**Educational mini quadcopter kit**

**Who and why**
- Schools need a small indoor quadcopter that pupils build, program and repair in class.
- It will break often, so a repair has to fit into a lesson.

**Volume, price and maker**
- 300 kits a year, at a middle price; schools buy class sets.
- We are a small educational-robotics firm with printers, a laser cutter, a router, a small mill and lathe, and a soldering bench. Outside firms supply mouldings, sheet metal, machined parts, circuit boards and catalogue parts.

**Flight**
- Take-off mass 125 g at most, including 45 g of accessories.
- 14 minutes on one charge without accessories.
- Holds height and position indoors by itself.
- Programmed over Wi-Fi.

**Size**
- Ready to fly, it fits a storage tray 185 x 185 x 35 mm.

**Classroom use**
- Indoors, 15 to 30 °C.
- Built and repaired without tools or screws.
- A sideways bump against a flat wall must not stop a rotor.
- Survives a 0.75 m drop from a desk; the battery must not take the first blow.
- The box includes spares for what wears or breaks, and charging from a USB-A port.

**Must mate with**
- Four accessories at once, on 4-pole JST SH plugs, 1.0 mm pitch: ground, 3.3 V, then two 3.3 V logic lines. Together they draw up to 0.75 A.
- Plugs must be reachable on the finished aircraft.
- A camera hung on one M3 cross screw, and a gripper hung under the middle.

---

## What 125 grams and 14 minutes demand

The limit of 125 g less 45 g of accessories leaves 80 g for the aircraft. Hovering loaded takes 125 / 4 = 31 g of thrust per rotor, and control needs a margin above that.

I choose a 3.7 V, 1.2 Ah pouch cell, four 8.5 x 20 mm coreless motors and 75 mm propellers. Hover draws about 4.6 A, or 17 W. Fourteen minutes then uses 4.6 x 14 / 60 = 1.07 Ah, 89% of the cell.

| Option | Result | Verdict |
|---|---|---|
| 65 mm propellers | Induced power goes as 1/diameter: 14 x 65 / 75 = 12 min | too short |
| 75 mm propellers | 14 min, inside the tray | chosen |
| 90 mm propellers | Two discs side by side are 180 mm; 5 mm more for gap and guards fills the tray | no room |
| 0.8 Ah cell | Saves about 9 g, but gives about 11 min even if power falls as mass to the 1.5 | too short |
| 1.8 Ah cell | Adds about 14 g, so 139 g loaded | too heavy |

The motors weigh 4 x 5.3 = 21 g, the cell 28 g and the propellers 2 g. That leaves 29 g for structure, electronics and leads.

## Thrust and torque at each rotor

The rotors hover at about 12,500 rpm and reach 19,500 rpm at full throttle. Thrust goes with speed squared: 20 g x (19,500 / 12,500)² = 49 g each, 195 g in all. That is 1.56 times the loaded weight at 3.7 V, and less as the cell sags.

A nose-heavy hover has all 45 g centred on the camera's screw, 19 mm ahead of centre. The front pair then carries (125 + 45 x 19 / 43) / 2 = 72 g, or 36 g a motor. Torque is 2.5 x 36 / 49 = 1.84 mN m, against 2 mN m lasting and 2.5 mN m peak. That is under a tenth of margin on estimates, so the front motors' heat has to be measured. The motors drive directly, on their own bronze bushes.

## An X with the battery across it

The motors stand on an 86 mm square, which leaves 11 mm between propeller tips. One printed X carries everything. Arms screwed to a centre plate would be easier to replace singly, but they need screws and a driver.

The cell lies crosswise under the deck. Above the deck it would take the board's place and hide the lights and plugs. Below, it hangs 3 mm off the floor, and its strap 2 mm. Two skids ahead of it reach down to 0.8 mm, so they touch first when the feet give way in a level or nose-down landing. Beyond about 3° tail down (arctan 1.2 / 24) the strap touches before them, so the rear needs a stop too. The skids are 12 mm apart and carry the camera's M3 screw, 19 mm ahead of centre. At 16 mm the strap's overlap would touch the screw. Here a lug between the skids has 4.5 mm behind the screw's axis; with 2 mm of wall round a 3.2 mm hole it needs 3.6 mm.

The board's tongue reaches out behind the cell, over an open bay. The flow sensor looks down there, with about 30° of clear view toward the cell. A rangefinder beside it holds height.

## Holding motors without screws

Each arm is a slot between two walls. The motor drops in where the slot is wide, slides outward through a 7.7 mm throat and clicks into an 8.4 mm seat. The 8.5 mm can springs the seat open, and friction takes the torque. A C-shaped foot cups the tail, with a 5 mm gap for the leads.

Friction alone may fade as the plastic relaxes. The guard therefore has a lip 0.2 mm above the can, which stops it from climbing out. Against turning, the seat must keep 2.5 / 4.25 = 0.6 N of friction; a warm, aged seat has to prove that.

## Guards that can be replaced on their own

Rings printed as part of the frame would mean a new frame after each broken ring. I use two separate guards, each over two motors, so that neither can swivel about one can. A retainer behind each can snaps under the arm's flanges.

The guard lies 2 mm or more below the blades. The rim's outer edge stands about 2 mm outside their tips and 4 mm below them, so, while it stays unbent, it holds off a wall up to about 24° of tilt (arctan 1.9 / 4.2). It does not keep out fingers.

## The board as a drawer

The 1 mm board slides in from the rear. Small wedges press it against the grooves' lips without play, and a bump on each edge clicks home. The cap snaps on above. Windows in the cap and reliefs in the frame keep all the plugs reachable. The two side accessories have their sockets at the board's edges, because further in the cap would have to come off to change a plug.

A buck-boost converter holds 3.3 V while the cell sags. Accessories share a fast current limiter, set to 1 A. Within 20% either way it passes their 0.75 A, and a short adds at most 1.2 A to the board's own 0.6 A: 1.8 A of the converter's 2 A. A resettable fuse would open too late to keep the controller running.

## Making 300 sets

Mould tools for three awkward shapes would be spread over only 300 kits a year, so these are printed. PETG gives the snaps some stretch.

| Piece | Material | Process | What it asks of the shape |
|---|---|---|---|
| Frame | PETG | filament print, feet up | arms bend along their layers; deck and ribs need supports |
| Guards, 2 | PETG | filament print, retainers up | flat top; beads follow the hoops |
| Cap | natural PETG | filament print, hooks up | flat roof on the bed; spreads the LED light |
| Flight board | FR4 | four layers, parts on both sides | plain routed outline |
| Strap | fabric | bought hook-and-loop band | 10 x 1 mm, two slots |
| Motors, propellers, cell, plugs, sensors, charger | as supplied | bought | standard faces |

The box adds two motors, four propellers, a cell, a frame, a cap, two guards and a USB charger.

## Leads away from the blades

Motor leads leave through the foot, run up the arm's slot, turn once round a cross-rib and end in a plug. The rib takes a tug before the plug does. The cell's plug pair hangs on its leads between the right-hand discs, about 9 mm below the blade tips. Pulling it apart is the only switch.

## Building and repairing

1. Click in the motors and wrap their leads.
2. Thread the strap.
3. Slide in the board and plug in the motors.
4. Snap on the cap, then the guards.
5. Strap in the cell.
6. Press on the propellers and join the power plug.

To change a motor, unplug the cell, pull both propellers on that side, lift the guard, unplug the motor, unwind its leads and slide it inward. Whether pupils manage this within a lesson has yet to be timed.

## Check against the brief

| Target | Verdict |
|---|---|
| 125 g with 45 g of accessories | to be tested: an estimated 80 + 45 = 125 g leaves no reserve; weigh the first sets |
| 14 min | to be tested: a steady hover comes to 14 min by calculation, using 89% of a new cell |
| Tray 185 x 185 x 35 mm | met: about 166 x 166 x 30 mm |
| Holds height and position | to be tested |
| Wi-Fi programming | provided; to be tested |
| No tools or screws | none planned for building; pushing a motor through its throat and pulling a propeller off by hand to be tested; the camera brings its own M3 screw |
| Flat-wall bump | not shown near level: about 2 mm clear at rest, but the rim's bending in a bump has to be worked out and tested; missed beyond about 24° of tilt, where a blade touches first |
| 0.75 m drop, battery spared | missed on one foot by the sum below; else to be tested |
| 15 to 30 °C | to be tested; I expect about 55 °C at the board's hottest edge |
| Four accessories, 0.75 A | pin order and access met; full load to be tested |
| Camera and gripper | camera's M3 screw met, for a fork that straddles the skids, 17.2 mm across, or for a lug between them that reaches less than 4.5 mm behind the screw's axis; gripper missed if it hangs more than 2 mm below the strap |
| Spares and USB-A charging | charging met; spares met for motors, propellers, cell and all printed parts, missed for strap and flight board, which must be added to the box |
| 300 a year | suits printing; with the spares it takes 600 frames, 600 caps and 1,200 guards, so machine time is to be tested |
| Middle price | not costed; parts and machine time must be priced before release |

The weak spots of this model:

- **Twist:** open slots make the arms soft. I estimate nearly 4 mm of lift per newton on one foot, and about 10 MPa per newton in the sharpest corner. A landing on one foot is the first test. PETG yields near 50 MPa, here at 5 N and 5 x 20 / 2 = 50 N mm; the drop, with accessories on, brings 0.125 x 9.81 x 750 = 920 N mm.
- **Plugs:** the cell plug is sold for 2 A and carries 4.6 A in a hover without accessories. At peak the motors take 10 A, and the electronics with accessories at least 3.3 x 1.35 / 3.7 = 1.2 A more. Motor plugs sold for 1 A see 2.5 A. Small plugs save mass, but both miss the current they have to carry, and their heating needs a test.
- **Open sides:** about 29 mm between the guards at nose and tail is unprotected, so a chair leg can reach a blade.
- **Gripper:** only 2 mm lies below the strap. A gripper that hangs lower needs a stand for take-off. It has only the strap to hang on, whose hold under 45 g needs a test.
- **Charging:** at 0.5 A a cell needs at least 1.2 / 0.5 = 2.4 hours. The spare cell gives a second flight, not continuous use.
- **Accessory faults:** the limiter's answer to a dead short needs a test. All four accessories share it, so one fault takes the power from the others too.

## Still to do

None of this is in the model below, and all of it holds up release.

1. Turn the guards into cages that stop fingers, chair legs and a tilted wall.
2. Fit plugs rated above 11.2 A at cell and charger, 2.5 A at the motors; their size, place and mass have to be worked out.
3. Thicken the arms and round their corners, sized for a drop on one foot, and add a stop behind the cell.
4. Save elsewhere the grams that these changes add, and check thrust and flight time.
5. Add legs for the gripper, once the buyer gives its depth; they must unclip by hand for the tray.
6. Add a spare strap and a spare flight board to the box.

design.py (build123d, millimetres) builds the pieces and their assembly, and ends with product, the parts list, where each made piece names the folder of its shop programs. Its other words: bodies: what moves as one, the first standing still; joins: how the copies of a body hold; joints: a tree, each at 0 in the pose drawn; flexible: thin and springy; cables: drawn only; order: each copy with the way it comes from, and how far; show: about six seconds of the product at work; beside: lies by the product; in_place: wound, tied or threaded where it sits; yearly: how many are made in a year; spec: the ratings, loads, sizes and flows of such a product; drives: what moves each axis; tools: tool points with their payload; balances: it walks, flies, swims or balances. Part 1 of 2:

FILE: design.py
"""Educational quadcopter, assembled, with the rest of its kit beside it. The nose points to +y."""

import functools
import itertools
import math

from build123d import *


# Rotors
ROTOR_PITCH = 86
ARM = ROTOR_PITCH / math.sqrt(2)  # centre to motor axis
ARM_ANGLES = (135, 45, -45, -135)  # front left, front right, rear right, rear left
HANDS = ("CW", "CCW", "CW", "CCW")  # seen from above
BLADE_ANGLES = (46, 130, 46, 134)

# Coreless motor, measured from its rear face
MOTOR_D, MOTOR_L = 8.5, 20
MOTOR_Z = 2.4  # rear face above the floor
SHAFT_D, SHAFT_OUT = 1, 5
END_CAP_T, END_CAP_CHAMFER = 0.8, 0.4
LEAD_D, LEAD_SPREAD = 0.6, 3.4
CAN_WALL, CAN_END = 0.35, 0.5
SLEEVE_D, SLEEVE_Z = 2.6, 5.2
BUSH_D, BUSH_L, BUSH_PLAY = 2, 2, 0.04
MAGNET_D, MAGNET_TOP = 6.2, 18
CUP_D, CUP_BORE, CUP_Z, CUP_TOP = 7.4, 6.6, 3.8, 18.6
COMMUTATOR_D, BRUSH_Z = 1.8, 2
POCKET_D, POCKET_Z, SPIGOT_TOP = 6.6, 1.4, 3.4  # brush room in the rear cap

# Propeller
PROP_D, HUB_D, HUB_H, HUB_BORE, HUB_GAP = 75, 4.2, 5.5, 0.98, 1.5  # the hub's height, bore and gap
BLADE_Z = 3.4  # middle of the blade above the hub's underside
BLADE = [  # radius, leading edge, trailing edge, rise from one to the other, thickness
    (1, 1.5, -1.3, 1.6, 1.2), (4, 3.1, -2.1, 2.6, 1.1), (8, 4.8, -3.5, 3.8, 0.9), (12, 5.8, -4.4, 4.2, 0.8),
    (16, 6.2, -4.1, 3.7, 0.8), (20, 6.3, -3.1, 2.9, 0.7), (24, 6.2, -2.2, 2.2, 0.7), (28, 5.8, -1.7, 1.7, 0.6),
    (32, 5, -1.2, 1.2, 0.5), (35, 3.9, -1, 0.9, 0.5), (36.6, 2.7, -0.9, 0.6, 0.4), (PROP_D / 2, 0.8, -0.8, 0.3, 0.3),
]

# Frame
FRAME_H, WALL, TIP_WALL = 20, 2, 1.5
THIN_L, THINNING_L = 6, 18  # behind the motor's axis: the walls' springy end, and where they reach full thickness
SEAT_D = 8.4  # prints 0.1 to 0.2 smaller; the can springs it open
TIP_R = SEAT_D / 2 + TIP_WALL
ARM_TAPER, CROTCH_R = 4.8, 4.5
FLANGE_W, FLANGE_T = 3.6, 1.4
THROAT = 7.7  # between the flanges, behind the motor
STOP_L, STOP_RAMP, STOP_PLAY = 2.5, 4, 0.2  # lugs under the flanges, behind the guard's retainer
FLOOR_Z, FLOOR_T = 13, 1.4  # the strapped cell hangs 2 clear of the floor
FLOOR_TOP = FLOOR_Z + FLOOR_T
DECK_T, DECK_REAR = 2.4, -11.4  # the deck beside the strap
BEAM_T, BEAM_REAR = 3.6, 7.6  # cross-beam ahead of the controller
SKID_X, SKID_T, SKID_REAR, SKID_FRONT, SKID_TOE, SKID_Z = 7.3, 2.6, 13, 19, 22, 0.8  # the toes reach out ahead of the deck
MOUNT_D, MOUNT_Y, MOUNT_Z = 3.2, 19, 6  # through both skids, for a camera on an M3 screw; a lug clears the strap's overlap
FLAT_R, TIP_Z = 28, 9  # the walls deepen from this radius out to the motor
FOOT_H, FOOT_REACH, FOOT_GAP, LEDGE_R = 3, 3.2, 5, 2.9
BAY_X, RAIL_X, RAIL_BEND_R, RAIL_FRONT = 11.6, 14, 7, 3.5
BAY_FRONT = 12.5
FLOOR_FRONT, FLOOR_REAR = 14, -13.4
STRUT = ((4.8, FLOOR_REAR), (8.8, -20), (13, -25.6))  # edge of the sensors' bay
GUSSET = 1.4
RIB_W = 1.6
FRONT_RIB, REAR_RIB = ((10, 13.3), (26, 17.7)), ((13, -18.7), (24, -12.8))
SLOT_L, SLOT_W, SLOT_Y = 11.5, 1.8, 10.5  # for the strap

# Flight board, the middle of its wide part on the centre line
BOARD_W, BOARD_L, BOARD_T, BOARD_R = 24.4, 26, 1, 1.5
TONGUE_W, TONGUE_END, TONGUE_R = 15, -25, 2.5
BUMP_Y, BUMP_H, BUMP_R = -8.5, 0.5, 1.5
BOARD_Z, BOARD_PLAY = FRAME_H - 1.8, 0.2
WEDGE_GRIP, WEDGE_ANGLE = 0.15, 30  # the board springs each rail out by so much, on a flank that leans so far from upright
WEDGE_Y, WEDGE_L, WEDGE_RAMP = -3.5, 3, 2.5
BOARD_TOP = BOARD_Z + BOARD_T
POWER_HOLES, POWER_HOLE_D = ((8.3, 5.1), (8.3, 2.3)), 1.2  # plus, minus
POWER_WIRE_D = 1.6

# PixArt PMW3901MB under the board's tongue, with its LN03-ZSZ lens
FLOW_X, FLOW_Y = 2.2, -19.5
FLOW_W, FLOW_T = 6, 2.3
LENS_W, LENS_T, LENS_D, LENS_PEG_D, LENS_PEG_L = 5, 0.8, 2.8, 1.8, 0.6

# JST SH side-entry sockets and plugs; a socket's place is the middle of its mouth, which faces -y before it is turned
SH_PITCH, SH_DEEP, SH_HIGH = 1, 4.25, 2.9
SH_NOSE_L, SH_NOSE_H, SH_GRIP_L = 3, 1.9, 2
SH_WAY, SH_ROOM = SH_NOSE_L + SH_GRIP_L + 0.4, 0.4  # free length before a socket's mouth, and room beside it
PLUG_GRIP = 0.03  # a plug is so much larger than its socket
MOTOR_SOCKET_X, MOTOR_SOCKET_Y = 8.5, 12.2
MOTOR_SOCKETS = [(-MOTOR_SOCKET_X, MOTOR_SOCKET_Y, 180), (MOTOR_SOCKET_X, MOTOR_SOCKET_Y, 180),
                 (MOTOR_SOCKET_X, -MOTOR_SOCKET_Y, 0), (-MOTOR_SOCKET_X, -MOTOR_SOCKET_Y, 0)]
ACCESSORY_SOCKETS = [(-11.3, -2.9, -90), (11.3, -2.9, 90), (-5.9, -19.5, -90), (5.9, -19.5, 90)]

# Cap, measured from the frame's top
CAP_H, CAP_WALL, CAP_CHAMFER = 5.2, 1.2, 2.4
CAP_ROOF = 1  # the roof is the hooks' spring, and bends along its layers
CAP_FRONT_X, CAP_REAR_X, CAP_CORNER_Y, CAP_PEAK_Y = 13.6, 15.3, 12.6, 17.2
CAP_OPENING_H, CAP_OPENING_R, CAP_NOTCH_W = 3.8, 0.6, 5.6  # at the rear, and for the power leads
CAP_WINDOW_H = 2.4  # over the front and side plugs
CAP_NOSE_X = 5.2  # between the front plugs the wall stands on the frame
HOOK_W, HOOK_BARB = 4, 0.3
FRONT_HOOK_T, REAR_HOOK_T = 1.2, 1
FRONT_HOOK_Y, REAR_HOOK_Y, REAR_HOOK_Z = 9, -10, FRAME_H - 3
HOOK_RAMP, HOOK_LAND = 0.4, 0.4  # each rail slopes in by so much, from a land above its notch

# Guard, measured from the middle between its two motors
GUARD_H, GUARD_R = 2.6, 38.8
RIM_W, RIM_LEAN = 1.6, 0.4
BRIDGE = [(-16.8, 0), (-19.5, 7), (-25, 13), (-31, 19.7), (-35.8, 28.5), (-38.3, 37)]
CURL = [(21.5, 75.6), (26, 70.6), (27.7, 63)]
TAIL = [(26.5, 55.5, 1.8), (23.2, 49, 2.2), (18.3, 43.7, 2.9), (13, 40.9, 4.2), (7, 39.8, 5.8), (0, 39.8, 5.8)]  # x, y, width
SPOKE, SPOKE_W = ((-38.5, 39.3), (-25, 38.5), (-4, 39.8)), 2
BRACE, BRACE_W = ((-27, 38.4), (-36, 29.4)), 1.3
BRACE_BLEND = ((-32.6, 32.4), (-34.2, 28.9), (-34.1, 25.2))
FORK_BORE, FORK_D, FORK_FROM, FORK_TO = 8.7, 12.4, 205, 426
LIP_D, LIP_T, LIP_PLAY = 7, 0.6, 0.2  # the fork reaches over the can's top and holds the motor down
FORK_H = MOTOR_Z + MOTOR_L + LIP_PLAY + LIP_T - FRAME_H
PAD_R, PAD_BLEND = 12, 5  # the guard lies on the arm within this radius
RETAINER_R, RETAINER_BACK, RETAINER_H, RETAINER_PLAY, RETAINER_BARB = 6.4, 5.2, 4.8, 0.2, 0.4

# Cell 102559, its Molex 51005 plug and the board's 51006 socket
CELL_T, CELL_W, CELL_L, CELL_R, CELL_TAPE_L = 10, 25, 59, 3.5, 6
CELL_RIBS, CELL_RIB_PITCH = 14, 1.3  # the wrapping tape's glass fibres
CELL_LEAD_Y, POWER_PITCH = 9.5, 2
PLUG_W, PLUG_H, PLUG_L, PLUG_IN = 5.2, 3.4, 8, 5
POWER_SOCKET_L, SLEEVE_L = 11.5, 8
POWER_PLUG_PLACE = Location((36.5, 0, 15.6), -55)  # between the two right discs, 9 below the blades
POWER_LEAD_BOW = [(13, 3.6, 1.2), (17, 4.8, 1.1), (21.5, 7.8, 1), (25.8, 10.4, -0.5), (29.8, 9, -3.2)]  # x, y, height over the frame
STRAP_W, STRAP_T = 10, 1
LAP_FROM, LAP_TO = -50, 35  # its ends overlap on the cell's front, between these angles of the two corners

# Charger with a USB-A plug
CHARGER_L, CHARGER_W, CHARGER_H, CHARGER_WALL = 34.5, 16, 8, 1.2
RELIEF_L, CHARGER_CABLE_D = 7.5, 2.2
USB_W, USB_H, USB_L, USB_SHEET = 12, 4.5, 12, 0.3
CHARGER_SOCKET_L, CHARGER_SOCKET_H, INSERT_OUT = 20, 6, 3
TIE_R, TIE_WIRE_D, TIE_TAIL_L = 3.7, 1.4, 9

ON_BASE = (Align.CENTER, Align.CENTER, Align.MIN)
HANGING = (Align.CENTER, Align.CENTER, Align.MAX)
FROM_END = (Align.MIN, Align.CENTER, Align.CENTER)


def polar(radius, angle):
    return radius * math.cos(math.radians(angle)), radius * math.sin(math.radians(angle))


def both_sides(points):
    """A closed outline from its right half."""
    return [*points, *((-x, y) for x, y in reversed(points) if x)]


def bar(ends, width):
    """A straight bar with round ends."""
    a, b = map(Vector, ends)
    with BuildSketch() as sketch:
        with Locations((a + b) / 2):
            SlotCenterToCenter((b - a).length, width, rotation=math.degrees(math.atan2(b.Y - a.Y, b.X - a.X)))
    return sketch.sketch


def arm_half_width(along, inset):
    taper = math.radians(ARM_TAPER)
    return (TIP_R - inset) / math.cos(taper) + (ARM - along) * math.tan(taper)


def arm_plan(inset):
    """One tapered arm along x, smaller all round by inset."""
    x, y = polar(TIP_R - inset, 90 - ARM_TAPER)
    root = arm_half_width(0, inset)
    with BuildSketch() as plan:
        with BuildLine():
            Polyline((ARM + x, y), (0, root), (0, -root), (ARM + x, -y))
            ThreePointArc((ARM + x, -y), (ARM + TIP_R - inset, 0), (ARM + x, y))
        make_face()
    return plan.sketch


def wall_opening():
    """The slot between an arm's walls, which thin out toward the motor's seat."""
    knees = [(along, arm_half_width(along, wall)) for along, wall in ((ARM - THIN_L, TIP_WALL), (ARM - THINNING_L, WALL), (0, WALL))]
    with BuildSketch() as plan:
        Polygon((0, 0), (ARM, 0), (ARM, SEAT_D / 2), *knees, align=None)
        mirror(about=Plane.XZ)
        with Locations((ARM, 0)):
            Circle(SEAT_D / 2)
    return plan.sketch


def flange_opening():
    """The slot between an arm's flanges: wide at the root, then a parallel throat that ends in the motor's seat."""
    root = arm_half_width(0, FLANGE_W)
    knee = (root - THROAT / 2) / math.tan(math.radians(ARM_TAPER))
    with BuildSketch() as plan:
        Polygon((0, -root), (knee, -THROAT / 2), (ARM, -THROAT / 2), (ARM, THROAT / 2), (knee, THROAT / 2), (0, root), align=None)
        with Locations((ARM, 0)):
            Circle(SEAT_D / 2)
    return plan.sketch


def arm_slots(slot, bend):
    """The slots of all four arms; the rear ones end at the board's rails."""
    with BuildSketch() as right:
        add(slot, rotation=ARM_ANGLES[2])
        Rectangle(2 * RAIL_X, 2 * ROTOR_PITCH, mode=Mode.SUBTRACT)
        fillet(right.vertices().group_by(Axis.X)[0].sort_by(Axis.Y)[0], bend)
    with BuildSketch() as front:
        add(slot, rotation=ARM_ANGLES[1])
        Rectangle(2 * ROTOR_PITCH, 2 * RAIL_FRONT, mode=Mode.SUBTRACT)
        Rectangle(2 * WALL, 2 * ROTOR_PITCH, mode=Mode.SUBTRACT)
    with BuildSketch() as slots:
        add([right.sketch, front.sketch])
        mirror(about=Plane.YZ)
    return slots.sketch


def frame_plan():
    """The X, open at the rear for the board."""
    with BuildSketch() as plan:
        for angle in ARM_ANGLES:
            add(arm_plan(0), rotation=angle)
        fillet(plan.vertices().sort_by_distance((0, 0, 0))[:4], CROTCH_R)
        with Locations((0, BAY_FRONT)):
            Rectangle(2 * BAY_X, ROTOR_PITCH, align=(Align.CENTER, Align.MAX), mode=Mode.SUBTRACT)
        fillet([v for v in plan.vertices() if abs(abs(v.X) - BAY_X) < 0.01 and v.Y < 0], RAIL_BEND_R)
    return plan.sketch


def floor_plan():
    """The deck that the cell is strapped to, with the struts beside the sensors' bay and the arms' cross-ribs."""
    rail = (BAY_X + RAIL_X) / 2
    with BuildSketch() as plan:
        Polygon(*both_sides([*STRUT, (rail, RAIL_FRONT), (BAY_X, RAIL_FRONT), (BAY_X, FLOOR_FRONT)]), align=None)
        fillet([v for v in plan.vertices() if abs(v.Y - FLOOR_REAR) < 0.01], 3)
        for side in (-1, 1):
            for rib in (FRONT_RIB, REAR_RIB):
                add(bar([(side * x, y) for x, y in rib], RIB_W))
            Polygon((side * 7.2, FLOOR_REAR), (side * (BAY_X - GUSSET), FLOOR_REAR), (side * (BAY_X - GUSSET), -18), align=None, mode=Mode.SUBTRACT)
    with BuildSketch() as within:
        for angle in ARM_ANGLES:
            add(arm_plan(0.2), rotation=angle)
        Rectangle(2 * rail, 2 * FLOOR_FRONT)
        add(plan.sketch, mode=Mode.INTERSECT)
    return within.sketch


def deck():
    """The thick middle of the floor and the beam across its front, which tie the rails to each other and to the nose"""
    rail, skid = BAY_X + 0.4, SKID_X + SKID_T / 2
    with BuildPart() as part:
        with BuildSketch(Plane.XY.offset(FLOOR_Z)):
            Polygon(*both_sides([STRUT[0], (BAY_X - GUSSET, DECK_REAR), (rail, DECK_REAR), (rail, RAIL_FRONT - WALL),
                                 (RAIL_X, RAIL_FRONT), (RAIL_X, BEAM_REAR), (BAY_X, FLOOR_FRONT)]), align=None)
        extrude(amount=DECK_T, dir=(0, 0, 1))
        with BuildSketch(Plane.XY.offset(FLOOR_Z)):
            Polygon(*both_sides([(BAY_X, BEAM_REAR), (BAY_X, FLOOR_FRONT), (skid, SKID_FRONT), (skid - SKID_T, SKID_FRONT), (0, FLOOR_FRONT)]), align=None)
        extrude(amount=BEAM_T, dir=(0, 0, 1))
        # The strap lies sunk in a channel. This is open to the rear, where the controller's shield comes in with the board
        with Locations((0, SLOT_Y, FLOOR_TOP)):
            Box(SLOT_L, SLOT_Y - FLOOR_REAR, BEAM_T, align=(Align.CENTER, Align.MAX, Align.MIN), mode=Mode.SUBTRACT)
    return part.part


def skids():
    """Two fins ahead of the cell. They keep it square, meet the floor before it in a hard landing, and carry a camera"""
    with BuildPart() as part:
        with BuildSketch(Plane.YZ.offset(SKID_X), Plane.YZ.offset(-SKID_X)) as side:
            Polygon((SKID_REAR, SKID_Z), (SKID_TOE, SKID_Z), (SKID_TOE, FLOOR_Z + SKID_FRONT - SKID_TOE), (SKID_FRONT, FLOOR_Z), (SKID_REAR, FLOOR_Z), align=None)
            fillet(side.vertices().group_by(Axis.Y)[0], 2)
            with Locations((MOUNT_Y, MOUNT_Z)):
                Circle(MOUNT_D / 2, mode=Mode.SUBTRACT)
        extrude(amount=SKID_T / 2, both=True)
    return part.part


def wedges():
    """A leaning flank in each groove. The sprung rails grip the board's edges on them and lift it against the lips, without play"""
    low, lean = BOARD_Z - BOARD_PLAY, math.tan(math.radians(WEDGE_ANGLE))
    with BuildPart() as part:
        for y, grip in ((WEDGE_Y - WEDGE_RAMP, -BOARD_PLAY), (WEDGE_Y, WEDGE_GRIP), (WEDGE_Y + WEDGE_L, WEDGE_GRIP)):
            toe = BOARD_W / 2 - grip - BOARD_PLAY * lean
            with BuildSketch(Plane.XZ.offset(-y)):
                Polygon((toe, low), (RAIL_X - 1, low), (RAIL_X - 1, low + 0.6), (toe + 0.6 * lean, low + 0.6), align=None)
        loft(ruled=True)
        mirror(about=Plane.YZ)
    return part.part


def guard_stops():
    """Two lugs under an arm's flanges, flush with the throat, that the retainer's barbs stand against; placed like the foot"""
    face = RETAINER_BACK + STOP_PLAY
    back, end = (arm_half_width(ARM - x, TIP_WALL / 2) for x in (face, face + STOP_L + STOP_RAMP))
    with BuildPart() as part:
        with BuildSketch(Plane.XY.offset(FRAME_H - RETAINER_H)):
            Polygon((-face, back), (-face - STOP_L - STOP_RAMP, end), (-face - STOP_L, THROAT / 2), (-face, THROAT / 2), align=None)
            mirror(about=Plane.XZ)
        extrude(amount=RETAINER_H - FLANGE_T, dir=(0, 0, 1))
    return part.part


def foot():
    """The half shell under an arm's end, and the C that cups the motor's tail; the motor's axis is z, the arm comes from -x."""
    inner, outer = MOTOR_D / 2 + 0.05, TIP_R - 0.05
    ledge_z = MOTOR_Z + END_CAP_CHAMFER - MOTOR_D / 2 + LEDGE_R
    with BuildPart() as part:
        with BuildSketch(Plane.XZ):
            Polygon((LEDGE_R, 0), (outer - 0.6, 0), (outer, 0.6), (outer, FLOOR_Z), (inner, FLOOR_Z), (inner, ledge_z + inner - LEDGE_R),
                    (LEDGE_R, ledge_z), align=None)
        revolve(axis=Axis.Z)
        with BuildSketch(Plane.XZ):
            Polygon((-2 * TIP_R, 0), (-FOOT_REACH, 0), (-FOOT_REACH, FOOT_H), (0.6, FOOT_H + FOOT_REACH + 0.6), (0.6, FLOOR_Z), (-2 * TIP_R, FLOOR_Z), align=None)
        extrude(amount=TIP_R, both=True, mode=Mode.SUBTRACT)
        Box(TIP_R, FOOT_GAP, 2 * TIP_Z, align=(Align.MAX, Align.CENTER, Align.CENTER), mode=Mode.SUBTRACT)  # way out for the leads
    return part.part


@functools.cache
def make_frame():
    groove_x, groove_h = BOARD_W / 2 + BOARD_PLAY, BOARD_T + BOARD_PLAY
    with BuildPart() as frame:
        extrude(frame_plan().moved(Location((0, 0, TIP_Z))), FRAME_H - TIP_Z, dir=(0, 0, 1))
        chamfer(frame.edges().group_by(Axis.Z)[-1], 0.3)
        # Slotted arms: thin walls under a wide flange
        extrude(arm_slots(wall_opening(), RAIL_BEND_R - 2), FRAME_H - FLANGE_T, dir=(0, 0, 1), mode=Mode.SUBTRACT)
        extrude(arm_slots(flange_opening(), RAIL_BEND_R - 1), FRAME_H, dir=(0, 0, 1), mode=Mode.SUBTRACT)
        # Room for the cell: the walls are shallow in the middle
        with BuildSketch(Plane.XZ):
            Polygon((0, TIP_Z), (ARM - 1, TIP_Z), (FLAT_R, FLOOR_Z), (0, FLOOR_Z), align=None)
        revolve(axis=Axis.Z, mode=Mode.SUBTRACT)
        with Locations(*[Location((*polar(ARM, angle), 0), angle) for angle in ARM_ANGLES]):
            add([foot(), guard_stops()])
        extrude(floor_plan().moved(Location((0, 0, FLOOR_Z))), FLOOR_T, dir=(0, 0, 1))
        with BuildSketch(Plane.XZ.offset(-RAIL_FRONT)):
            Polygon((BAY_X - GUSSET, FLOOR_TOP), (BAY_X + 0.4, FLOOR_TOP), (BAY_X + 0.4, FLOOR_TOP + GUSSET + 0.4), align=None)
            mirror(about=Plane.YZ)
        extrude(amount=RAIL_FRONT - STRUT[1][1] + 1)
        add([deck(), skids()])
        # Slots for the strap, eased below where it bends round the cell
        with BuildSketch(Plane.XY.offset(FLOOR_Z)):
            with GridLocations(0, 2 * SLOT_Y, 1, 2):
                RectangleRounded(SLOT_L, SLOT_W, 0.6)
        extrude(amount=BEAM_T, mode=Mode.SUBTRACT)
        with BuildSketch(Plane.YZ):
            Polygon((SLOT_Y, FLOOR_Z), (SLOT_Y + SLOT_W / 2 + 0.6, FLOOR_Z), (SLOT_Y, FLOOR_Z + SLOT_W / 2 + 0.6), align=None)
            mirror(about=Plane.YZ)
        extrude(amount=SLOT_L / 2 - 0.5, both=True, mode=Mode.SUBTRACT)
        # Grooves for the board, with notches for the bumps on its edges
        with BuildSketch(Plane.XY.offset(BOARD_Z - BOARD_PLAY)):
            with Locations((0, BOARD_L / 2 + BOARD_PLAY)):
                Rectangle(2 * groove_x, ROTOR_PITCH / 2, align=(Align.CENTER, Align.MAX))
            with GridLocations(BOARD_W + 2 * (BUMP_H - BUMP_R), 0, 2, 1), Locations((0, BUMP_Y)):
                Circle(BUMP_R + 0.1)
        extrude(amount=groove_h, mode=Mode.SUBTRACT)
        add(wedges())
        # Reliefs in the flanges, so that the front plugs and the side plugs go in and out with the board at home;
        # the side ones show beside the cap
        for (x, y, turn), poles in zip([*MOTOR_SOCKETS[:2], *ACCESSORY_SOCKETS[:2]], (3, 3, 4, 4)):
            with Locations(Location((x, y, FRAME_H - FLANGE_T), turn)):
                Box((poles + 2) * SH_PITCH + 2 * SH_ROOM, SH_WAY, FRAME_H, align=(Align.CENTER, Align.MAX, Align.MIN), mode=Mode.SUBTRACT)
        # Notches for the cap's rear hooks
        with Locations((RAIL_X, REAR_HOOK_Y, REAR_HOOK_Z), (-RAIL_X, REAR_HOOK_Y, REAR_HOOK_Z)):
            Box(1, HOOK_W + 0.4, 1.6, align=HANGING, mode=Mode.SUBTRACT)
        # Ramps lead the hooks to the notches, and keep the rails' tops off them when the wedged board leans the rails out
        with BuildSketch(Plane.XZ.offset(-REAR_HOOK_Y)):
            Polygon((RAIL_X, REAR_HOOK_Z + HOOK_LAND), (RAIL_X, FRAME_H), (RAIL_X - HOOK_RAMP, FRAME_H), align=None)
            mirror(about=Plane.YZ)
        extrude(amount=HOOK_W / 2 + 0.2, both=True, mode=Mode.SUBTRACT)
    return frame.part


def band(rows, lean, height):
    """The edges of a curved strip through rows of x, y, width and share of the lean; it starts square to the guard's middle."""
    points = [Vector(x, y, height) for x, y, _, _ in rows]
    ways = [Vector(0, 1), *((c - b).normalized() + (b - a).normalized() for a, b, c in zip(points, points[1:], points[2:])), Vector(-1, 0)]
    outward = [Vector(-way.Y, way.X).normalized() for way in ways]
    run = [0, *itertools.accumulate((b - a).length for a, b in zip(points, points[1:]))]
    outer, inner = (Edge.make_spline([p + n * (side * row[2] / 2 + lean * row[3]) for p, n, row in zip(points, outward, rows)],
                                     [ways[0], ways[-1]], parameters=run, scale=False) for side in (1, -1))
    return [outer, Edge.make_line(outer @ 1, inner @ 1), inner, Edge.make_line(outer @ 0, inner @ 0)]


def rim(rows):
    """The guard's band, which leans out toward its lower edge."""
    low, high = band(rows, RIM_LEAN / 2, 0), band(rows, -RIM_LEAN / 2, FORK_H)
    return Solid(Shell([Face(Wire(low)), Face(Wire(high)), *map(Face.make_surface_from_curves, low, high)])).fix()


def retainer():
    """The crescent that fills an arm's slot behind the motor and snaps under the flanges; the arm's root lies toward +x."""
    side, tip = THROAT / 2 - RETAINER_PLAY, THROAT / 2 + RETAINER_BARB
    catch = RETAINER_PLAY - FLANGE_T
    with BuildPart() as part:
        with BuildSketch(Plane.YZ.offset(3)):
            Polygon(*both_sides([(side - 0.3, -RETAINER_H), (tip, catch - tip + side - 0.8), (tip, catch - tip + side), (side, catch), (side, FORK_H)]), align=None)
        extrude(amount=RETAINER_R)
        with BuildSketch():
            Circle(RETAINER_R)
            Rectangle(2 * RETAINER_BACK, MOTOR_D + 1)  # the barbs end square
        extrude(amount=2 * RETAINER_H, both=True, mode=Mode.INTERSECT)
    return part.part


@functools.cache
def make_guard():
    motor = Vector(0, ROTOR_PITCH / 2)
    hoop = [tuple(motor + polar(GUARD_R, angle))[:2] for angle in range(170, 69, -20)]
    rows = [*((x, y, RIM_W, 1) for x, y in BRIDGE + hoop + CURL), *((x, y, w, max(0.6 - 0.3 * k, 0)) for k, (x, y, w) in enumerate(TAIL))]
    fork_r, fork_w = (FORK_D + FORK_BORE) / 4, (FORK_D - FORK_BORE) / 2
    with BuildPart() as guard:
        add(rim(rows))
        with BuildSketch():
            with BuildLine(mode=Mode.PRIVATE):
                fork = CenterArc(motor, fork_r, FORK_FROM, FORK_TO - FORK_FROM)
            with BuildLine():
                near, far = (ThreePointArc(*[(x, y + side * SPOKE_W / 2) for x, y in SPOKE]) for side in (-1, 1))
                Line(near @ 0, far @ 0)
                Line(near @ 1, far @ 1)
            make_face()
            add(bar(BRACE, BRACE_W))
            with BuildLine():
                blend = ThreePointArc(*BRACE_BLEND)
                Polyline(blend @ 1, BRACE[1], blend @ 0)
            make_face()
            SlotArc(fork, fork_w + 0.1)
            with BuildLine():
                web = ThreePointArc(motor + polar(fork_r + 0.8, 42), motor + (7.6, 0.9), motor + (12, -0.4))
                Polyline(web @ 1, motor + (3, -2), web @ 0)
            make_face()
        extrude(amount=FORK_H)
        # Away from the fork the guard is thinner
        with BuildSketch(Plane.XZ.offset(-motor.Y)):
            Polygon((PAD_R, 0), (ROTOR_PITCH, 0), (ROTOR_PITCH, FORK_H - GUARD_H), (PAD_R + PAD_BLEND, FORK_H - GUARD_H), align=None)
        revolve(axis=Axis(motor, (0, 0, 1)), mode=Mode.SUBTRACT)
        with Locations(Location(motor, -45)):
            add(retainer())
        # The lip, and under it the bore for the can
        with Locations(Location(motor + (0, 0, FORK_H - LIP_T), FORK_FROM)):
            Cylinder(fork_r, LIP_T, FORK_TO - FORK_FROM, align=None)
            Cylinder(FORK_BORE / 2, 3 * RETAINER_H, align=HANGING, mode=Mode.SUBTRACT)
            Hole(LIP_D / 2)
        with BuildSketch():
            with Locations(motor + (8.4, -2.6)):
                Polygon((-1, -1), (2, 0.2), (-1, 1), align=None)
        extrude(amount=FORK_H, mode=Mode.SUBTRACT)
        mirror(about=Plane.XZ)
    return guard.part


def cap_plan(height, inset, narrower=0):
    """The cap's six-sided outline, smaller all round by inset, its sides drawn in further by narrower."""
    corner = CAP_CORNER_Y - inset + 0.3 * (inset + narrower)
    with BuildSketch(Plane.XY.offset(height)) as plan:
        Polygon(*both_sides([(0, inset - CAP_PEAK_Y), (CAP_REAR_X - inset - narrower, -corner), (CAP_FRONT_X - inset - narrower, corner), (0, CAP_PEAK_Y - inset)]), align=None)
        fillet([v for v in plan.vertices() if abs(v.X) > 1], 2 - inset)
        fillet([v for v in plan.vertices() if abs(v.X) < 1], 12 - inset)
    return plan.sketch


def cap_body(inset, height):
    knee = CAP_H - CAP_CHAMFER - 0.4 * inset
    with BuildPart() as body:
        loft([cap_plan(0, inset), cap_plan(knee, inset), cap_plan(height, inset, height - knee)], ruled=True)
    return body.part


def hook(y, back, thickness, edge, catch):
    """A pair of springy hooks under the cap's sides. Their catches slope, so the cap comes off in a crash"""
    inner, tip = back - thickness, edge - HOOK_BARB
    with BuildPart() as hooks:
        with BuildSketch(Plane.XZ.offset(-y)):
            Polygon((back, 0.5), (inner, 0.5), (inner, catch + inner - edge), (tip, catch - HOOK_BARB), (tip, catch - HOOK_BARB - 0.3),
                    (edge + 0.3, catch - 1.8), (back, catch - 1.8), align=None)
            mirror(about=Plane.YZ)
        extrude(amount=HOOK_W / 2, both=True)
    return hooks.part


@functools.cache
def make_cap():
    lead_y = sum(y for _, y in POWER_HOLES) / 2
    with BuildPart() as cap:
        add(cap_body(0, CAP_H))
        add(cap_body(CAP_WALL, CAP_H - CAP_ROOF), mode=Mode.SUBTRACT)
        # Openings for the rear plugs with the board's tongue, the front plugs, the side sockets' leads and the power leads
        with BuildSketch(Plane.XZ):
            RectangleRounded(2 * BAY_X, 2 * CAP_OPENING_H, CAP_OPENING_R)
        extrude(amount=2 * CAP_PEAK_Y, mode=Mode.SUBTRACT)
        with BuildSketch(Plane.XZ):
            with GridLocations(BAY_X + CAP_NOSE_X, 0, 2, 1):
                RectangleRounded(BAY_X - CAP_NOSE_X, 2 * CAP_WINDOW_H, CAP_OPENING_R)
        extrude(amount=-2 * CAP_PEAK_Y, mode=Mode.SUBTRACT)
        with Locations(*[(math.copysign(CAP_FRONT_X, x), y, 0) for x, y, _ in ACCESSORY_SOCKETS[:2]]):
            Box(4, 7.4, CAP_WINDOW_H, align=ON_BASE, mode=Mode.SUBTRACT)
        with Locations((CAP_FRONT_X, lead_y - 0.2, 0)):
            Box(6, CAP_NOTCH_W, CAP_OPENING_H, align=ON_BASE, mode=Mode.SUBTRACT)
        add(hook(FRONT_HOOK_Y, CAP_FRONT_X + 0.1, FRONT_HOOK_T, BOARD_W / 2, BOARD_Z - FRAME_H))
        add(hook(REAR_HOOK_Y, RAIL_X + 0.1 + REAR_HOOK_T, REAR_HOOK_T, RAIL_X, REAR_HOOK_Z - FRAME_H))
    return cap.part


def board_plan():
    with BuildSketch() as plan:
        Polygon(*both_sides([(TONGUE_W / 2, TONGUE_END), (TONGUE_W / 2, -BOARD_L / 2), (BOARD_W / 2, -BOARD_L / 2), (BOARD_W / 2, BOARD_L / 2)]), align=None)
        fillet(plan.vertices().filter_by(lambda v: v.Y > TONGUE_END + 1), BOARD_R)
        fillet(plan.vertices().group_by(Axis.Y)[0], TONGUE_R)
        with GridLocations(BOARD_W + 2 * (BUMP_H - BUMP_R), 0, 2, 1), Locations((0, BUMP_Y)):
            Circle(BUMP_R)
        fillet(plan.vertices().filter_by(lambda v: abs(v.Y - BUMP_Y) < BUMP_R and abs(abs(v.X) - BOARD_W / 2) < 0.01), 1)
    return plan.sketch


@functools.cache
def make_flight_board():
    with BuildPart() as board:
        extrude(board_plan(), BOARD_T, dir=(0, 0, 1))
        with Locations(*POWER_HOLES):
            Hole(POWER_HOLE_D / 2)
    return board.part


def make_flow_sensor():
    """The chip in its lidded package, hanging from z = 0."""
    with BuildPart() as chip:
        Box(FLOW_W, FLOW_W, FLOW_T, align=HANGING)
        chamfer(chip.edges().group_by(Axis.Z)[0], 0.3)
        with Locations((0, 0, -FLOW_T)):
            Cylinder(LENS_PEG_D / 2 + 0.03, LENS_PEG_L + 0.3, align=ON_BASE, mode=Mode.SUBTRACT)
    return chip.part


def make_flow_lens():
    """In the coordinates of its chip, centred by a peg in the chip's aperture."""
    with BuildPart() as lens:
        with Locations((0, 0, -FLOW_T)):
            Box(LENS_W, LENS_W, LENS_T / 2, align=HANGING)
            Cone(LENS_D / 2 - 0.4, LENS_D / 2 + 0.4, LENS_T, align=HANGING)
            Cylinder(LENS_PEG_D / 2, LENS_PEG_L, align=ON_BASE)
    return lens.part


def sh_socket(poles):
    """JST SM..B-SRSS-TB, standing on z = 0 with its mouth on y = 0."""
    with BuildPart() as socket:
        Box((poles + 2) * SH_PITCH, SH_DEEP, SH_HIGH, align=(Align.CENTER, Align.MIN, Align.MIN))
        chamfer(socket.edges().filter_by(Axis.Y).group_by(Axis.Z)[-1], 0.15)
        with BuildSketch(Plane.XZ):
            with Locations((0, SH_HIGH / 2)):
                Rectangle((poles + 1) * SH_PITCH, SH_NOSE_H)
        extrude(amount=-SH_NOSE_L, mode=Mode.SUBTRACT)
        with Locations((0, SH_NOSE_L, SH_HIGH / 2 + 0.3)), GridLocations(SH_PITCH, 0, poles, 1):
            Box(0.2, 2, 0.6, align=(Align.CENTER, Align.MAX, Align.CENTER))  # pins, above the middle as the key
        with Locations((0, SH_DEEP, 0)), GridLocations(SH_PITCH, 0, poles, 1):
            Box(0.25, 0.7, 0.3, align=(Align.CENTER, Align.MIN, Align.MIN))  # solder tails
    return socket.part


def make_motor_socket():
    return sh_socket(3)


def make_accessory_socket():
    return sh_socket(4)


def make_motor_plug():
    """JST SHR-03V-S-B, in the coordinates of its socket."""
    with BuildPart() as plug:
        with Locations((0, 0, SH_HIGH / 2)):
            Box(4 * SH_PITCH + PLUG_GRIP, SH_NOSE_L, SH_NOSE_H + PLUG_GRIP, align=(Align.CENTER, Align.MIN, Align.CENTER))
            chamfer(plug.faces().sort_by(Axis.Y)[-1].edges(), 0.2)
            Box(4 * SH_PITCH, SH_GRIP_L, SH_HIGH - 0.1, align=(Align.CENTER, Align.MAX, Align.CENTER))
            with Locations((0, 0.5 - SH_GRIP_L, 0)):
                Box(5.2, 1, 1.6)  # ears to pull it by
        with Locations((0, SH_NOSE_L, SH_HIGH / 2 + 0.3)), GridLocations(SH_PITCH, 0, 3, 1):
            Box(0.2, 2.2, 0.6, align=(Align.CENTER, Align.MAX, Align.CENTER), mode=Mode.SUBTRACT)
        with BuildSketch(Plane.XZ.offset(SH_GRIP_L)):
            with Locations((0, SH_HIGH / 2)), GridLocations(SH_PITCH, 0, 3, 1):
                Rectangle(0.7, 1)
        extrude(amount=-1.5, mode=Mode.SUBTRACT)
    return plug.part


def tube(outer, bore, low, high):
    with BuildPart() as part:
        with BuildSketch(Plane.XY.offset(low)):
            Circle(outer / 2)
            Circle(bore / 2, mode=Mode.SUBTRACT)
        extrude(amount=high - low)
    return part.part


def make_motor_can():
    """The drawn can with the sleeve that carries the magnet and the bushes."""
    with BuildPart() as can:
        add(tube(MOTOR_D, BUSH_D, END_CAP_T, MOTOR_L))
        fillet(can.edges().filter_by(GeomType.CIRCLE).group_by(Axis.Z)[-1].sort_by(SortBy.RADIUS)[-1], 0.5)
        Cylinder(MOTOR_D / 2 - CAN_WALL, MOTOR_L - CAN_END, align=ON_BASE, mode=Mode.SUBTRACT)
        add(tube(SLEEVE_D, BUSH_D, SLEEVE_Z, MOTOR_L - CAN_END))
        with Locations((0, 0, END_CAP_T)), PolarLocations(MOTOR_D / 2, 2, 90):
            Box(1.2, 0.8, 0.9, align=ON_BASE, mode=Mode.SUBTRACT)  # crimps
    return can.part


def make_motor_magnet():
    return tube(MAGNET_D, SLEEVE_D, SLEEVE_Z, MAGNET_TOP)


def make_motor_bush():
    return tube(BUSH_D, SHAFT_D + BUSH_PLAY, 0, BUSH_L)


def make_motor_cap():
    with BuildPart() as cap:
        Cylinder(MOTOR_D / 2, END_CAP_T, align=ON_BASE)
        chamfer(cap.edges().group_by(Axis.Z)[0], END_CAP_CHAMFER)
        Cylinder(MOTOR_D / 2 - CAN_WALL, SPIGOT_TOP, align=ON_BASE)
        with Locations((0, 0, POCKET_Z)):
            Cylinder(POCKET_D / 2, SPIGOT_TOP, align=ON_BASE, mode=Mode.SUBTRACT)
        with GridLocations(0, LEAD_SPREAD, 1, 2):
            Hole(LEAD_D / 2 + 0.05)
        with PolarLocations(0, 2), Locations((-2.6, COMMUTATOR_D / 2 + 0.5, POCKET_Z)):
            Box(1.2, 0.8, SPIGOT_TOP - POCKET_Z, align=ON_BASE)  # brush posts
    return cap.part


def make_motor_brush():
    with BuildPart() as brush:
        with Locations((-2.9, COMMUTATOR_D / 2, BRUSH_Z)):
            Box(4.2, 0.1, 1, align=(Align.MIN, Align.MIN, Align.MIN))
    return brush.part


def make_motor_shaft():
    with BuildPart() as shaft:
        with Locations((0, 0, POCKET_Z)):
            Cylinder(SHAFT_D / 2, MOTOR_L + SHAFT_OUT - POCKET_Z, align=ON_BASE)
        chamfer(shaft.edges().filter_by(GeomType.CIRCLE), 0.15)
    return shaft.part


def make_motor_winding():
    return tube(CUP_D, CUP_BORE, CUP_Z, CUP_TOP)


def make_motor_commutator():
    with BuildPart() as hub:
        add(tube(COMMUTATOR_D, SHAFT_D, BRUSH_Z - 0.2, SLEEVE_Z - 0.1))
        add(tube(CUP_BORE, SHAFT_D, CUP_Z, CUP_Z + 0.8))
        with Locations((0, 0, BRUSH_Z - 0.2)), PolarLocations(COMMUTATOR_D / 2, 5):
            Box(0.3, 0.1, CUP_Z - BRUSH_Z, align=ON_BASE, mode=Mode.SUBTRACT)  # gaps between five segments
    return hub.part


def blade_section(radius, leading, trailing, rise, thickness):
    nose, tail = Vector(leading, BLADE_Z + rise / 2), Vector(trailing, BLADE_Z - rise / 2)
    up = Vector(-rise, leading - trailing).normalized()
    crest = tail + (nose - tail) * 0.55 + up * 0.04 * (leading - trailing)
    with BuildSketch(Plane.YZ.offset(radius)) as section:
        with BuildLine():
            Spline(tail, crest + up * thickness / 2, nose)
            Spline(nose, crest - up * thickness / 2, tail)
        make_face()
    return section.sketch


@functools.cache
def make_propeller_ccw():
    with BuildPart() as blade:
        loft([blade_section(*row) for row in BLADE])
    with BuildPart() as propeller:
        Cylinder(HUB_D / 2, HUB_H, align=ON_BASE)
        fillet(propeller.edges().filter_by(GeomType.CIRCLE), 0.4)
        with PolarLocations(0, 2):
            add(blade.part)
        with Locations((0, 0, HUB_H)):
            Hole(HUB_BORE / 2)
        Cone(HUB_BORE / 2 + 0.3, HUB_BORE / 2, 0.3, align=ON_BASE, mode=Mode.SUBTRACT)
    return propeller.part


@functools.cache
def make_propeller_cw():
    with BuildPart() as propeller:
        add(make_propeller_ccw())
        mirror(about=Plane.XZ, mode=Mode.REPLACE)
    return propeller.part


def make_cell():
    """The foil pouch about its middle, the tabs toward +x."""
    with BuildPart() as cell:
        with BuildSketch(Plane.YZ.offset(1.5 - CELL_L / 2)):
            RectangleRounded(CELL_W, CELL_T, CELL_R)
        extrude(amount=CELL_L - CELL_TAPE_L - 1.5)
        fillet(cell.faces().sort_by(Axis.X)[0].edges(), 1.5)
        with Locations((-CELL_L / 2, 0, 0)):
            Box(3, CELL_W - 1, 0.6, align=FROM_END)  # heat-sealed end
        with GridLocations(0, CELL_W, 1, 2):
            Box(CELL_L - 2 * CELL_TAPE_L, 0.4, 0.3, mode=Mode.SUBTRACT)  # edges of the folded seams
        with Locations((0, 0, CELL_T / 2), (0, 0, -CELL_T / 2)), GridLocations(0, CELL_RIB_PITCH, 1, CELL_RIBS):
            Box(CELL_L, 0.4, 0.2, mode=Mode.SUBTRACT)
    return cell.part


def make_cell_tape():
    with BuildPart() as tape:
        with BuildSketch(Plane.YZ.offset(CELL_L / 2 - CELL_TAPE_L)):
            RectangleRounded(CELL_W, CELL_T, CELL_R)
        with BuildSketch(Plane.YZ.offset(CELL_L / 2)):
            RectangleRounded(CELL_W - 0.6, CELL_T - 3, CELL_R - 1)
        loft()
        fillet(tape.faces().sort_by(Axis.X)[-1].edges(), 0.8)
    return tape.part


def make_cell_plug():
    """Molex 51005: its nose is at x = 0, its leads leave toward +x."""
    with BuildPart() as plug:
        Box(PLUG_L, PLUG_W, PLUG_H, align=FROM_END)
        chamfer(plug.edges().filter_by(Axis.X).group_by(Axis.Z)[-1], 0.7)  # key
        with BuildSketch(Plane.YZ):
            with GridLocations(POWER_PITCH, 0, 2, 1):
                Rectangle(0.6, 0.6)
        extrude(amount=PLUG_IN, mode=Mode.SUBTRACT)
    return plug.part


def make_plug_sleeve():
    """Heat-shrink over the plug's rear end."""
    with BuildPart() as sleeve:
        with BuildSketch(Plane.YZ.offset(PLUG_IN + 0.3)):
            RectangleRounded(PLUG_W + 1, PLUG_H + 1, 0.8)
        with BuildSketch(Plane.YZ.offset(PLUG_L + 1.5)):
            RectangleRounded(PLUG_W + 1, PLUG_H + 1, 0.8)
        with BuildSketch(Plane.YZ.offset(PLUG_IN + SLEEVE_L)):
            RectangleRounded(POWER_PITCH + POWER_WIRE_D + 1, POWER_WIRE_D + 1, 1.2)
        loft(ruled=True)
        Box(PLUG_L, PLUG_W, PLUG_H, align=FROM_END, mode=Mode.SUBTRACT)
        with BuildSketch(Plane.YZ.offset(PLUG_L)):
            SlotCenterToCenter(POWER_PITCH, POWER_WIRE_D + 0.1)
        extrude(amount=SLEEVE_L, mode=Mode.SUBTRACT)
    return sleeve.part


def power_mouth():
    """The keyed opening of a Molex 51006, round its two pins."""
    with BuildSketch() as mouth:
        Rectangle(PLUG_W - PLUG_GRIP, PLUG_H - PLUG_GRIP)
        chamfer(mouth.vertices().group_by(Axis.Y)[-1], 0.7)
        with GridLocations(POWER_PITCH, 0, 2, 1):
            Rectangle(0.6, 0.6, mode=Mode.SUBTRACT)
    return mouth.sketch


def make_power_socket():
    """Molex 51006, in the coordinates of its plug."""
    with BuildPart() as socket:
        with Locations((-1.5, 0, 0)):
            Box(PLUG_IN + 1.5, PLUG_W + 1.8, PLUG_H + 1.4, align=FROM_END)
        with Locations((PLUG_IN - POWER_SOCKET_L, 0, 0)):
            Box(POWER_SOCKET_L - PLUG_IN, PLUG_W, PLUG_H, align=FROM_END)
        with BuildSketch(Plane.YZ):
            add(power_mouth())
        extrude(amount=PLUG_IN, mode=Mode.SUBTRACT)
        with Locations((0.5, 0, PLUG_H / 2 + 0.7)):
            Box(PLUG_IN, PLUG_W - 1.4, 0.6, align=FROM_END, mode=Mode.SUBTRACT)
        with BuildSketch(Plane.YZ.offset(PLUG_IN - POWER_SOCKET_L)):
            with GridLocations(POWER_PITCH, 0, 2, 1):
                Circle(POWER_WIRE_D / 2 + 0.05)
        extrude(amount=2, mode=Mode.SUBTRACT)
    return socket.part


def power_lead(pole):
    """22 AWG, soldered through the board and led out through the cap's notch to the power socket."""
    (x, y), across = POWER_HOLES[pole], (0.5 - pole) * POWER_PITCH
    entry, crimp = ((POWER_PLUG_PLACE * Pos(PLUG_IN - POWER_SOCKET_L + depth, across)).position for depth in (-0.5, 2))
    middle = [Vector(x, POWER_LEAD_BOW[0][1]), *(Vector(p[:2]) for p in POWER_LEAD_BOW), Vector(entry.X, entry.Y)]
    bow = [b + Vector(a.Y - c.Y, c.X - a.X).normalized() * across + Vector(0, 0, FRAME_H + row[2])
           for a, b, c, row in zip(middle, middle[1:], middle[2:], POWER_LEAD_BOW)]
    with BuildPart() as lead:
        with BuildLine() as path:
            run = Spline((x, y, BOARD_TOP + 0.7), *bow, entry, tangents=((1, 0, 1), crimp - entry))
            Line(entry, crimp)
        with BuildSketch(Plane(run @ 0, z_dir=run % 0)):
            Circle(POWER_WIRE_D / 2)
        sweep(path=path.line)
        with Locations((x, y, BOARD_Z - 0.4)):
            Cylinder(POWER_HOLE_D / 2 - 0.1, BOARD_T + 1.2, align=ON_BASE)
    return lead.part


def make_red_power_lead():
    return power_lead(0)


def make_black_power_lead():
    return power_lead(1)


def make_battery_strap():
    """One strip with hooks inside and loops outside. It runs over the deck, down through the slots and round the cell, and closes on itself at the front."""
    deck_y, middle = SLOT_Y - SLOT_W / 2, FLOOR_Z - CELL_T / 2
    low, high = (Vector(CELL_W / 2 - CELL_R, middle + side * (CELL_T / 2 - CELL_R)) for side in (-1, 1))
    with BuildPart() as strap:
        with BuildSketch(Plane.YZ):
            with Locations((0, middle)):
                RectangleRounded(CELL_W + 4 * STRAP_T, CELL_T + 4 * STRAP_T, CELL_R + 2 * STRAP_T)
            Polygon(low, low + Vector(polar(CELL_T, LAP_FROM)), high + Vector(polar(CELL_T, LAP_TO)), high, align=None, mode=Mode.INTERSECT)
            for grow, mode in ((STRAP_T, Mode.ADD), (0, Mode.SUBTRACT)):
                with Locations((0, middle)):
                    RectangleRounded(CELL_W + 2 * grow, CELL_T + 2 * grow, CELL_R + grow, mode=mode)
                with Locations((0, FLOOR_TOP + grow)):
                    RectangleRounded(2 * (deck_y + grow), CELL_T / 2, grow + 0.02, align=(Align.CENTER, Align.MAX), mode=mode)
        extrude(amount=STRAP_W / 2, both=True)
    return strap.part


def strain_relief():
    """A ribbed sleeve along +x."""
    with BuildPart() as relief:
        with BuildSketch(Plane.YZ):
            RectangleRounded(4, 3.6, 1.2)
        extrude(amount=RELIEF_L)
        for k in range(3):
            with BuildSketch(Plane.YZ.offset(2.4 * k)):
                RectangleRounded(8 - 0.9 * k, 5.4 - 0.4 * k, 1.2)
            extrude(amount=1.4)
        with BuildSketch(Plane.YZ):
            Circle(CHARGER_CABLE_D / 2 + 0.05)
        extrude(amount=RELIEF_L, mode=Mode.SUBTRACT)
    return relief.part

def make_charger_case():
    with BuildPart() as case:
        Box(CHARGER_L, CHARGER_W, CHARGER_H, align=FROM_END)
        fillet(case.edges().filter_by(Axis.Z).group_by(Axis.X)[-1], 3)
        fillet(case.edges().filter_by(Plane.XY), 1)
        with Locations((CHARGER_WALL, 0, 0)):
            Box(CHARGER_L - 3 * CHARGER_WALL, CHARGER_W - 2 * CHARGER_WALL, CHARGER_H - 2 * CHARGER_WALL, align=FROM_END, mode=Mode.SUBTRACT)
        Box(2 * CHARGER_WALL, USB_W, USB_H, align=FROM_END, mode=Mode.SUBTRACT)
        with GridLocations(0, CHARGER_W, 1, 2):
            Box(2 * CHARGER_L, 0.4, 0.3, mode=Mode.SUBTRACT)  # seam between the shells
        with Locations((CHARGER_L, 0, 0)):
            add(strain_relief())
    return case.part


def make_charger_plug():
    with BuildPart() as shell:
        with Locations((-USB_L, 0, 0)):
            Box(USB_L + 3, USB_W, USB_H, align=FROM_END)
            fillet(shell.edges().filter_by(Axis.X), 0.4)
            Box(USB_L + 3, USB_W - 2 * USB_SHEET, USB_H - 2 * USB_SHEET, align=FROM_END, mode=Mode.SUBTRACT)
        with Locations((6.2 - USB_L, 0, 0)), GridLocations(0, 5.6, 1, 2):
            Box(2.2, 2.4, USB_H, mode=Mode.SUBTRACT)
    return shell.part


def make_charger_board():
    """The charge circuit with the plug's contact carrier."""
    with BuildPart() as board:
        with Locations((0.3 - USB_L, 0, USB_SHEET - USB_H / 2)):
            Box(USB_L + 2.7, USB_W - 2 * USB_SHEET, 1.9, align=(Align.MIN, Align.CENTER, Align.MIN))
        with Locations((3, 0, -1)):
            Box(CHARGER_L - 6, CHARGER_W - 2 * CHARGER_WALL, 1, align=FROM_END)
        with Locations((CHARGER_L / 2, 0, -0.5)):
            Box(5, 4, 1.5, align=ON_BASE)
    return board.part


def make_charger_insert():
    """Molex 51006 for the cell's plug, in the coordinates of the grip that is moulded round it."""
    with BuildPart() as insert:
        with Locations((CHARGER_SOCKET_L - PLUG_IN, 0, 0)):
            Box(PLUG_IN + INSERT_OUT, PLUG_W + 1.8, PLUG_H + 1.4, align=FROM_END)
        with BuildSketch(Plane.YZ.offset(CHARGER_SOCKET_L + INSERT_OUT)):
            add(power_mouth())
        extrude(amount=-PLUG_IN, mode=Mode.SUBTRACT)
    return insert.part


def make_twist_tie():
    """Two turns round the coiled cable, which runs along x, and the tail of the twist."""
    with BuildPart() as tie:
        with Locations(Plane.YZ.offset(0.4 * TIE_WIRE_D), Plane.YZ.offset(-0.4 * TIE_WIRE_D)):
            Torus(TIE_R, TIE_WIRE_D / 2)
        with BuildSketch(Plane((0, -TIE_R, 0), z_dir=(0, -TIE_TAIL_L, -TIE_R))):
            Circle(TIE_WIRE_D / 2 - 0.1)
        extrude(amount=TIE_TAIL_L)
    return tie.part


def make_charger_socket():
    """The moulded grip; the cable enters at x = 0."""
    with BuildPart() as socket:
        with Locations((RELIEF_L, 0, 0)):
            Box(CHARGER_SOCKET_L - RELIEF_L, 9.5, CHARGER_SOCKET_H, align=FROM_END)
        chamfer(socket.edges().filter_by(Axis.Z).group_by(Axis.X)[0], 1)
        fillet(socket.edges().filter_by(Plane.XY), 0.6)
        with Locations((CHARGER_SOCKET_L - PLUG_IN, 0, 0)):
            Box(PLUG_IN, PLUG_W + 1.8, PLUG_H + 1.4, align=FROM_END, mode=Mode.SUBTRACT)
        with Locations(Location((RELIEF_L, 0, 0), 180)):
            add(strain_relief())
    return socket.part


FRAME_PLACES = [Location(), Pos(145, 0, 0)]
# The spare guards and cap lie on their flat tops
GUARD_PLACES = [*(Rot(Z=turn) * Pos(-ROTOR_PITCH / 2, 0, FRAME_H) for turn in (0, 180)), *(Pos(x, 0, FORK_H) * Rot(X=180) for x in (-130, -205))]
CAP_PLACES = [Pos(Z=FRAME_H), Pos(145, 75, CAP_H) * Rot(X=180)]
ARM_PLACES = [Location((*polar(ARM, angle), 0), angle) for angle in ARM_ANGLES]
MOTOR_PLACES = [*(place * Pos(Z=MOTOR_Z) for place in ARM_PLACES), *(Pos(23.3, y, MOTOR_D / 2) * Rot(Y=90) for y in (-120.6, -112))]
MOTOR_HANDS = (*HANDS, "CW", "CCW")
PROP_Z = MOTOR_Z + MOTOR_L + HUB_GAP
PROP_PLACES = [*(Location((*polar(ARM, angle), PROP_Z), turn) for angle, turn in zip(ARM_ANGLES, BLADE_ANGLES)),
               *(Location((x, y, 0), turn) for x, y, turn in ((-13, 119, 29), (6, 144, 29), (-10, 106, 27), (25, 108, 42)))]
PLUG_PLACES = [*(Location((x, y, BOARD_TOP), turn) for x, y, turn in MOTOR_SOCKETS),
               *(Location((x, y, -0.05), turn) for x, y, turn in ((-53.4, -155.6, 106), (-51.5, -81, 58)))]
CELL_PLACES = [Pos(Z=FLOOR_Z - CELL_T / 2) * Rot(X=180), Location((-98.5, -129, CELL_T / 2), 181)]
CELL_PLUG_PLACES = [POWER_PLUG_PLACE, Location((-164.5, -151.5, PLUG_H / 2 + 0.5), 26)]
CHARGER_PLACE = Location((75.3, -108.6, CHARGER_H / 2), -53)
CHARGER_SOCKET_PLACE = Location((162.5, -126, CHARGER_SOCKET_H / 2), 48)
TIE_PLACE = Location((137.5, -144, TIE_R + TIE_WIRE_D / 2), 15)

if __name__ == "__main__":
    guard, plug, motor_socket, accessory_socket = make_guard(), make_motor_plug(), make_motor_socket(), make_accessory_socket()
    can, magnet, bush, end_cap, brush = make_motor_can(), make_motor_magnet(), make_motor_bush(), make_motor_cap(), make_motor_brush()
    shaft, winding, commutator = make_motor_shaft(), make_motor_winding(), make_motor_commutator()
    cell, tape, cell_plug, sleeve = make_cell(), make_cell_tape(), make_cell_plug(), make_plug_sleeve()
    assembly = Compound(children=[
        *[place * make_frame() for place in FRAME_PLACES],  # Frame
        *[place * guard for place in GUARD_PLACES],  # Guard
        *[place * make_cap() for place in CAP_PLACES],  # Cap
        Pos(Z=BOARD_Z) * make_flight_board(),  # Flight board-1
        Pos(FLOW_X, FLOW_Y, BOARD_Z) * make_flow_sensor(),  # Flow sensor-1
        Pos(FLOW_X, FLOW_Y, BOARD_Z) * make_flow_lens(),  # Flow lens-1
        *[place * motor_socket for place in PLUG_PLACES[:4]],  # Motor socket
        *[Location((x, y, BOARD_TOP), turn) * accessory_socket for x, y, turn in ACCESSORY_SOCKETS],  # Accessory socket
        *[place * plug for place in PLUG_PLACES],  # Motor plug
        *[place * can for place in MOTOR_PLACES],  # Motor can
        *[place * magnet for place in MOTOR_PLACES],  # Motor magnet
        *[place * Pos(Z=z) * bush for place in MOTOR_PLACES for z in (SLEEVE_Z, MOTOR_L - BUSH_L)],  # Motor bush
        *[place * end_cap for place in MOTOR_PLACES[0::2]],  # Motor cap CW
        *[place * end_cap for place in MOTOR_PLACES[1::2]],  # Motor cap CCW
        *[place * Rot(Z=turn) * brush for place in MOTOR_PLACES for turn in (0, 180)],  # Motor brush
        *[place * shaft for place in MOTOR_PLACES],  # Motor shaft
        *[place * winding for place in MOTOR_PLACES],  # Motor winding
        *[place * commutator for place in MOTOR_PLACES],  # Motor commutator
        *[place * make_propeller_cw() for place in PROP_PLACES[0::2]],  # Propeller CW
        *[place * make_propeller_ccw() for place in PROP_PLACES[1::2]],  # Propeller CCW
        *[place * cell for place in CELL_PLACES],  # Battery
        *[place * tape for place in CELL_PLACES],  # Battery tape
        *[place * cell_plug for place in CELL_PLUG_PLACES],  # Battery plug
        *[place * sleeve for place in CELL_PLUG_PLACES],  # Plug sleeve
        CELL_PLUG_PLACES[0] * make_power_socket(),  # Power socket-1
        Location() * make_red_power_lead(),  # Red power lead-1
        Location() * make_black_power_lead(),  # Black power lead-1
        Location() * make_battery_strap(),  # Battery strap-1
        CHARGER_PLACE * make_charger_case(),  # Charger case-1
        CHARGER_PLACE * make_charger_plug(),  # Charger plug-1
        CHARGER_PLACE * make_charger_board(),  # Charger board-1
        CHARGER_SOCKET_PLACE * make_charger_socket(),  # Charger socket-1
        CHARGER_SOCKET_PLACE * make_charger_insert(),  # Charger insert-1
        TIE_PLACE * make_twist_tie(),  # Twist tie-1
    ])

MOTOR = "8520 coreless brushed motor, 3.7 V, 2.5 A, 35000 rpm unloaded"
FLYING_G, TAKE_OFF_G = 80, 125
FULL_RPM = 19500  # with its propeller on 3.7 V; the aircraft hovers at about 12500
# The cell's protection board, under the tape, is the only fuse on VBAT
BATTERY = "lithium polymer pouch cell 102559, 3.7 V, 1.2 Ah, 25C, with protection board, leads and 2.0 mm plug"
CHARGER = "USB charger for one lithium cell, 5 V in, 4.2 V 0.5 A out, with two-core cable"
PIGTAIL = "Molex 51006 socket, 2 poles, 2.0 mm, on 22 AWG leads"
ROTORS = ("front left rotor", "front right rotor", "rear right rotor", "rear left rotor")
PROPELLERS = ("Propeller CW-1", "Propeller CCW-1", "Propeller CW-2", "Propeller CCW-2")
FLYING = range(1, 5)


def motor_parts(n):
    fixed = [f"Motor can-{n}", f"Motor magnet-{n}", f"Motor cap {MOTOR_HANDS[n - 1]}-{(n + 1) // 2}",
             *(f"Motor {part}-{k}" for part in ("bush", "brush") for k in (2 * n - 1, 2 * n))]
    return fixed, [f"Motor shaft-{n}", f"Motor winding-{n}", f"Motor commutator-{n}"]


def at(place, *point):
    return list((place * Pos(*point)).position)


def way(place, *direction):
    return list(Vector(at(place, *direction)) - place.position)


def cable(d, finish, points, start, end):
    """A cable on the airframe through points, which leaves along start and arrives along end."""
    points = [Vector(p) for p in points]
    ways = [Vector(start), *((c - b).normalized() + (b - a).normalized() for a, b, c in zip(points, points[1:], points[2:])), Vector(end)]
    return {"d": d, "finish": finish, "through": [["airframe", list(p), list(w.normalized())] for p, w in zip(points, ways)]}


LEAD_COLOURS = {"CW": ("red plastic", "blue plastic"), "CCW": ("white plastic", "black plastic")}
POWER_COLOURS = ("red rubber", "black rubber")
WRAP_R, WRAP_PITCH = 2.4, 0.8  # the leads' turn round a cross-rib
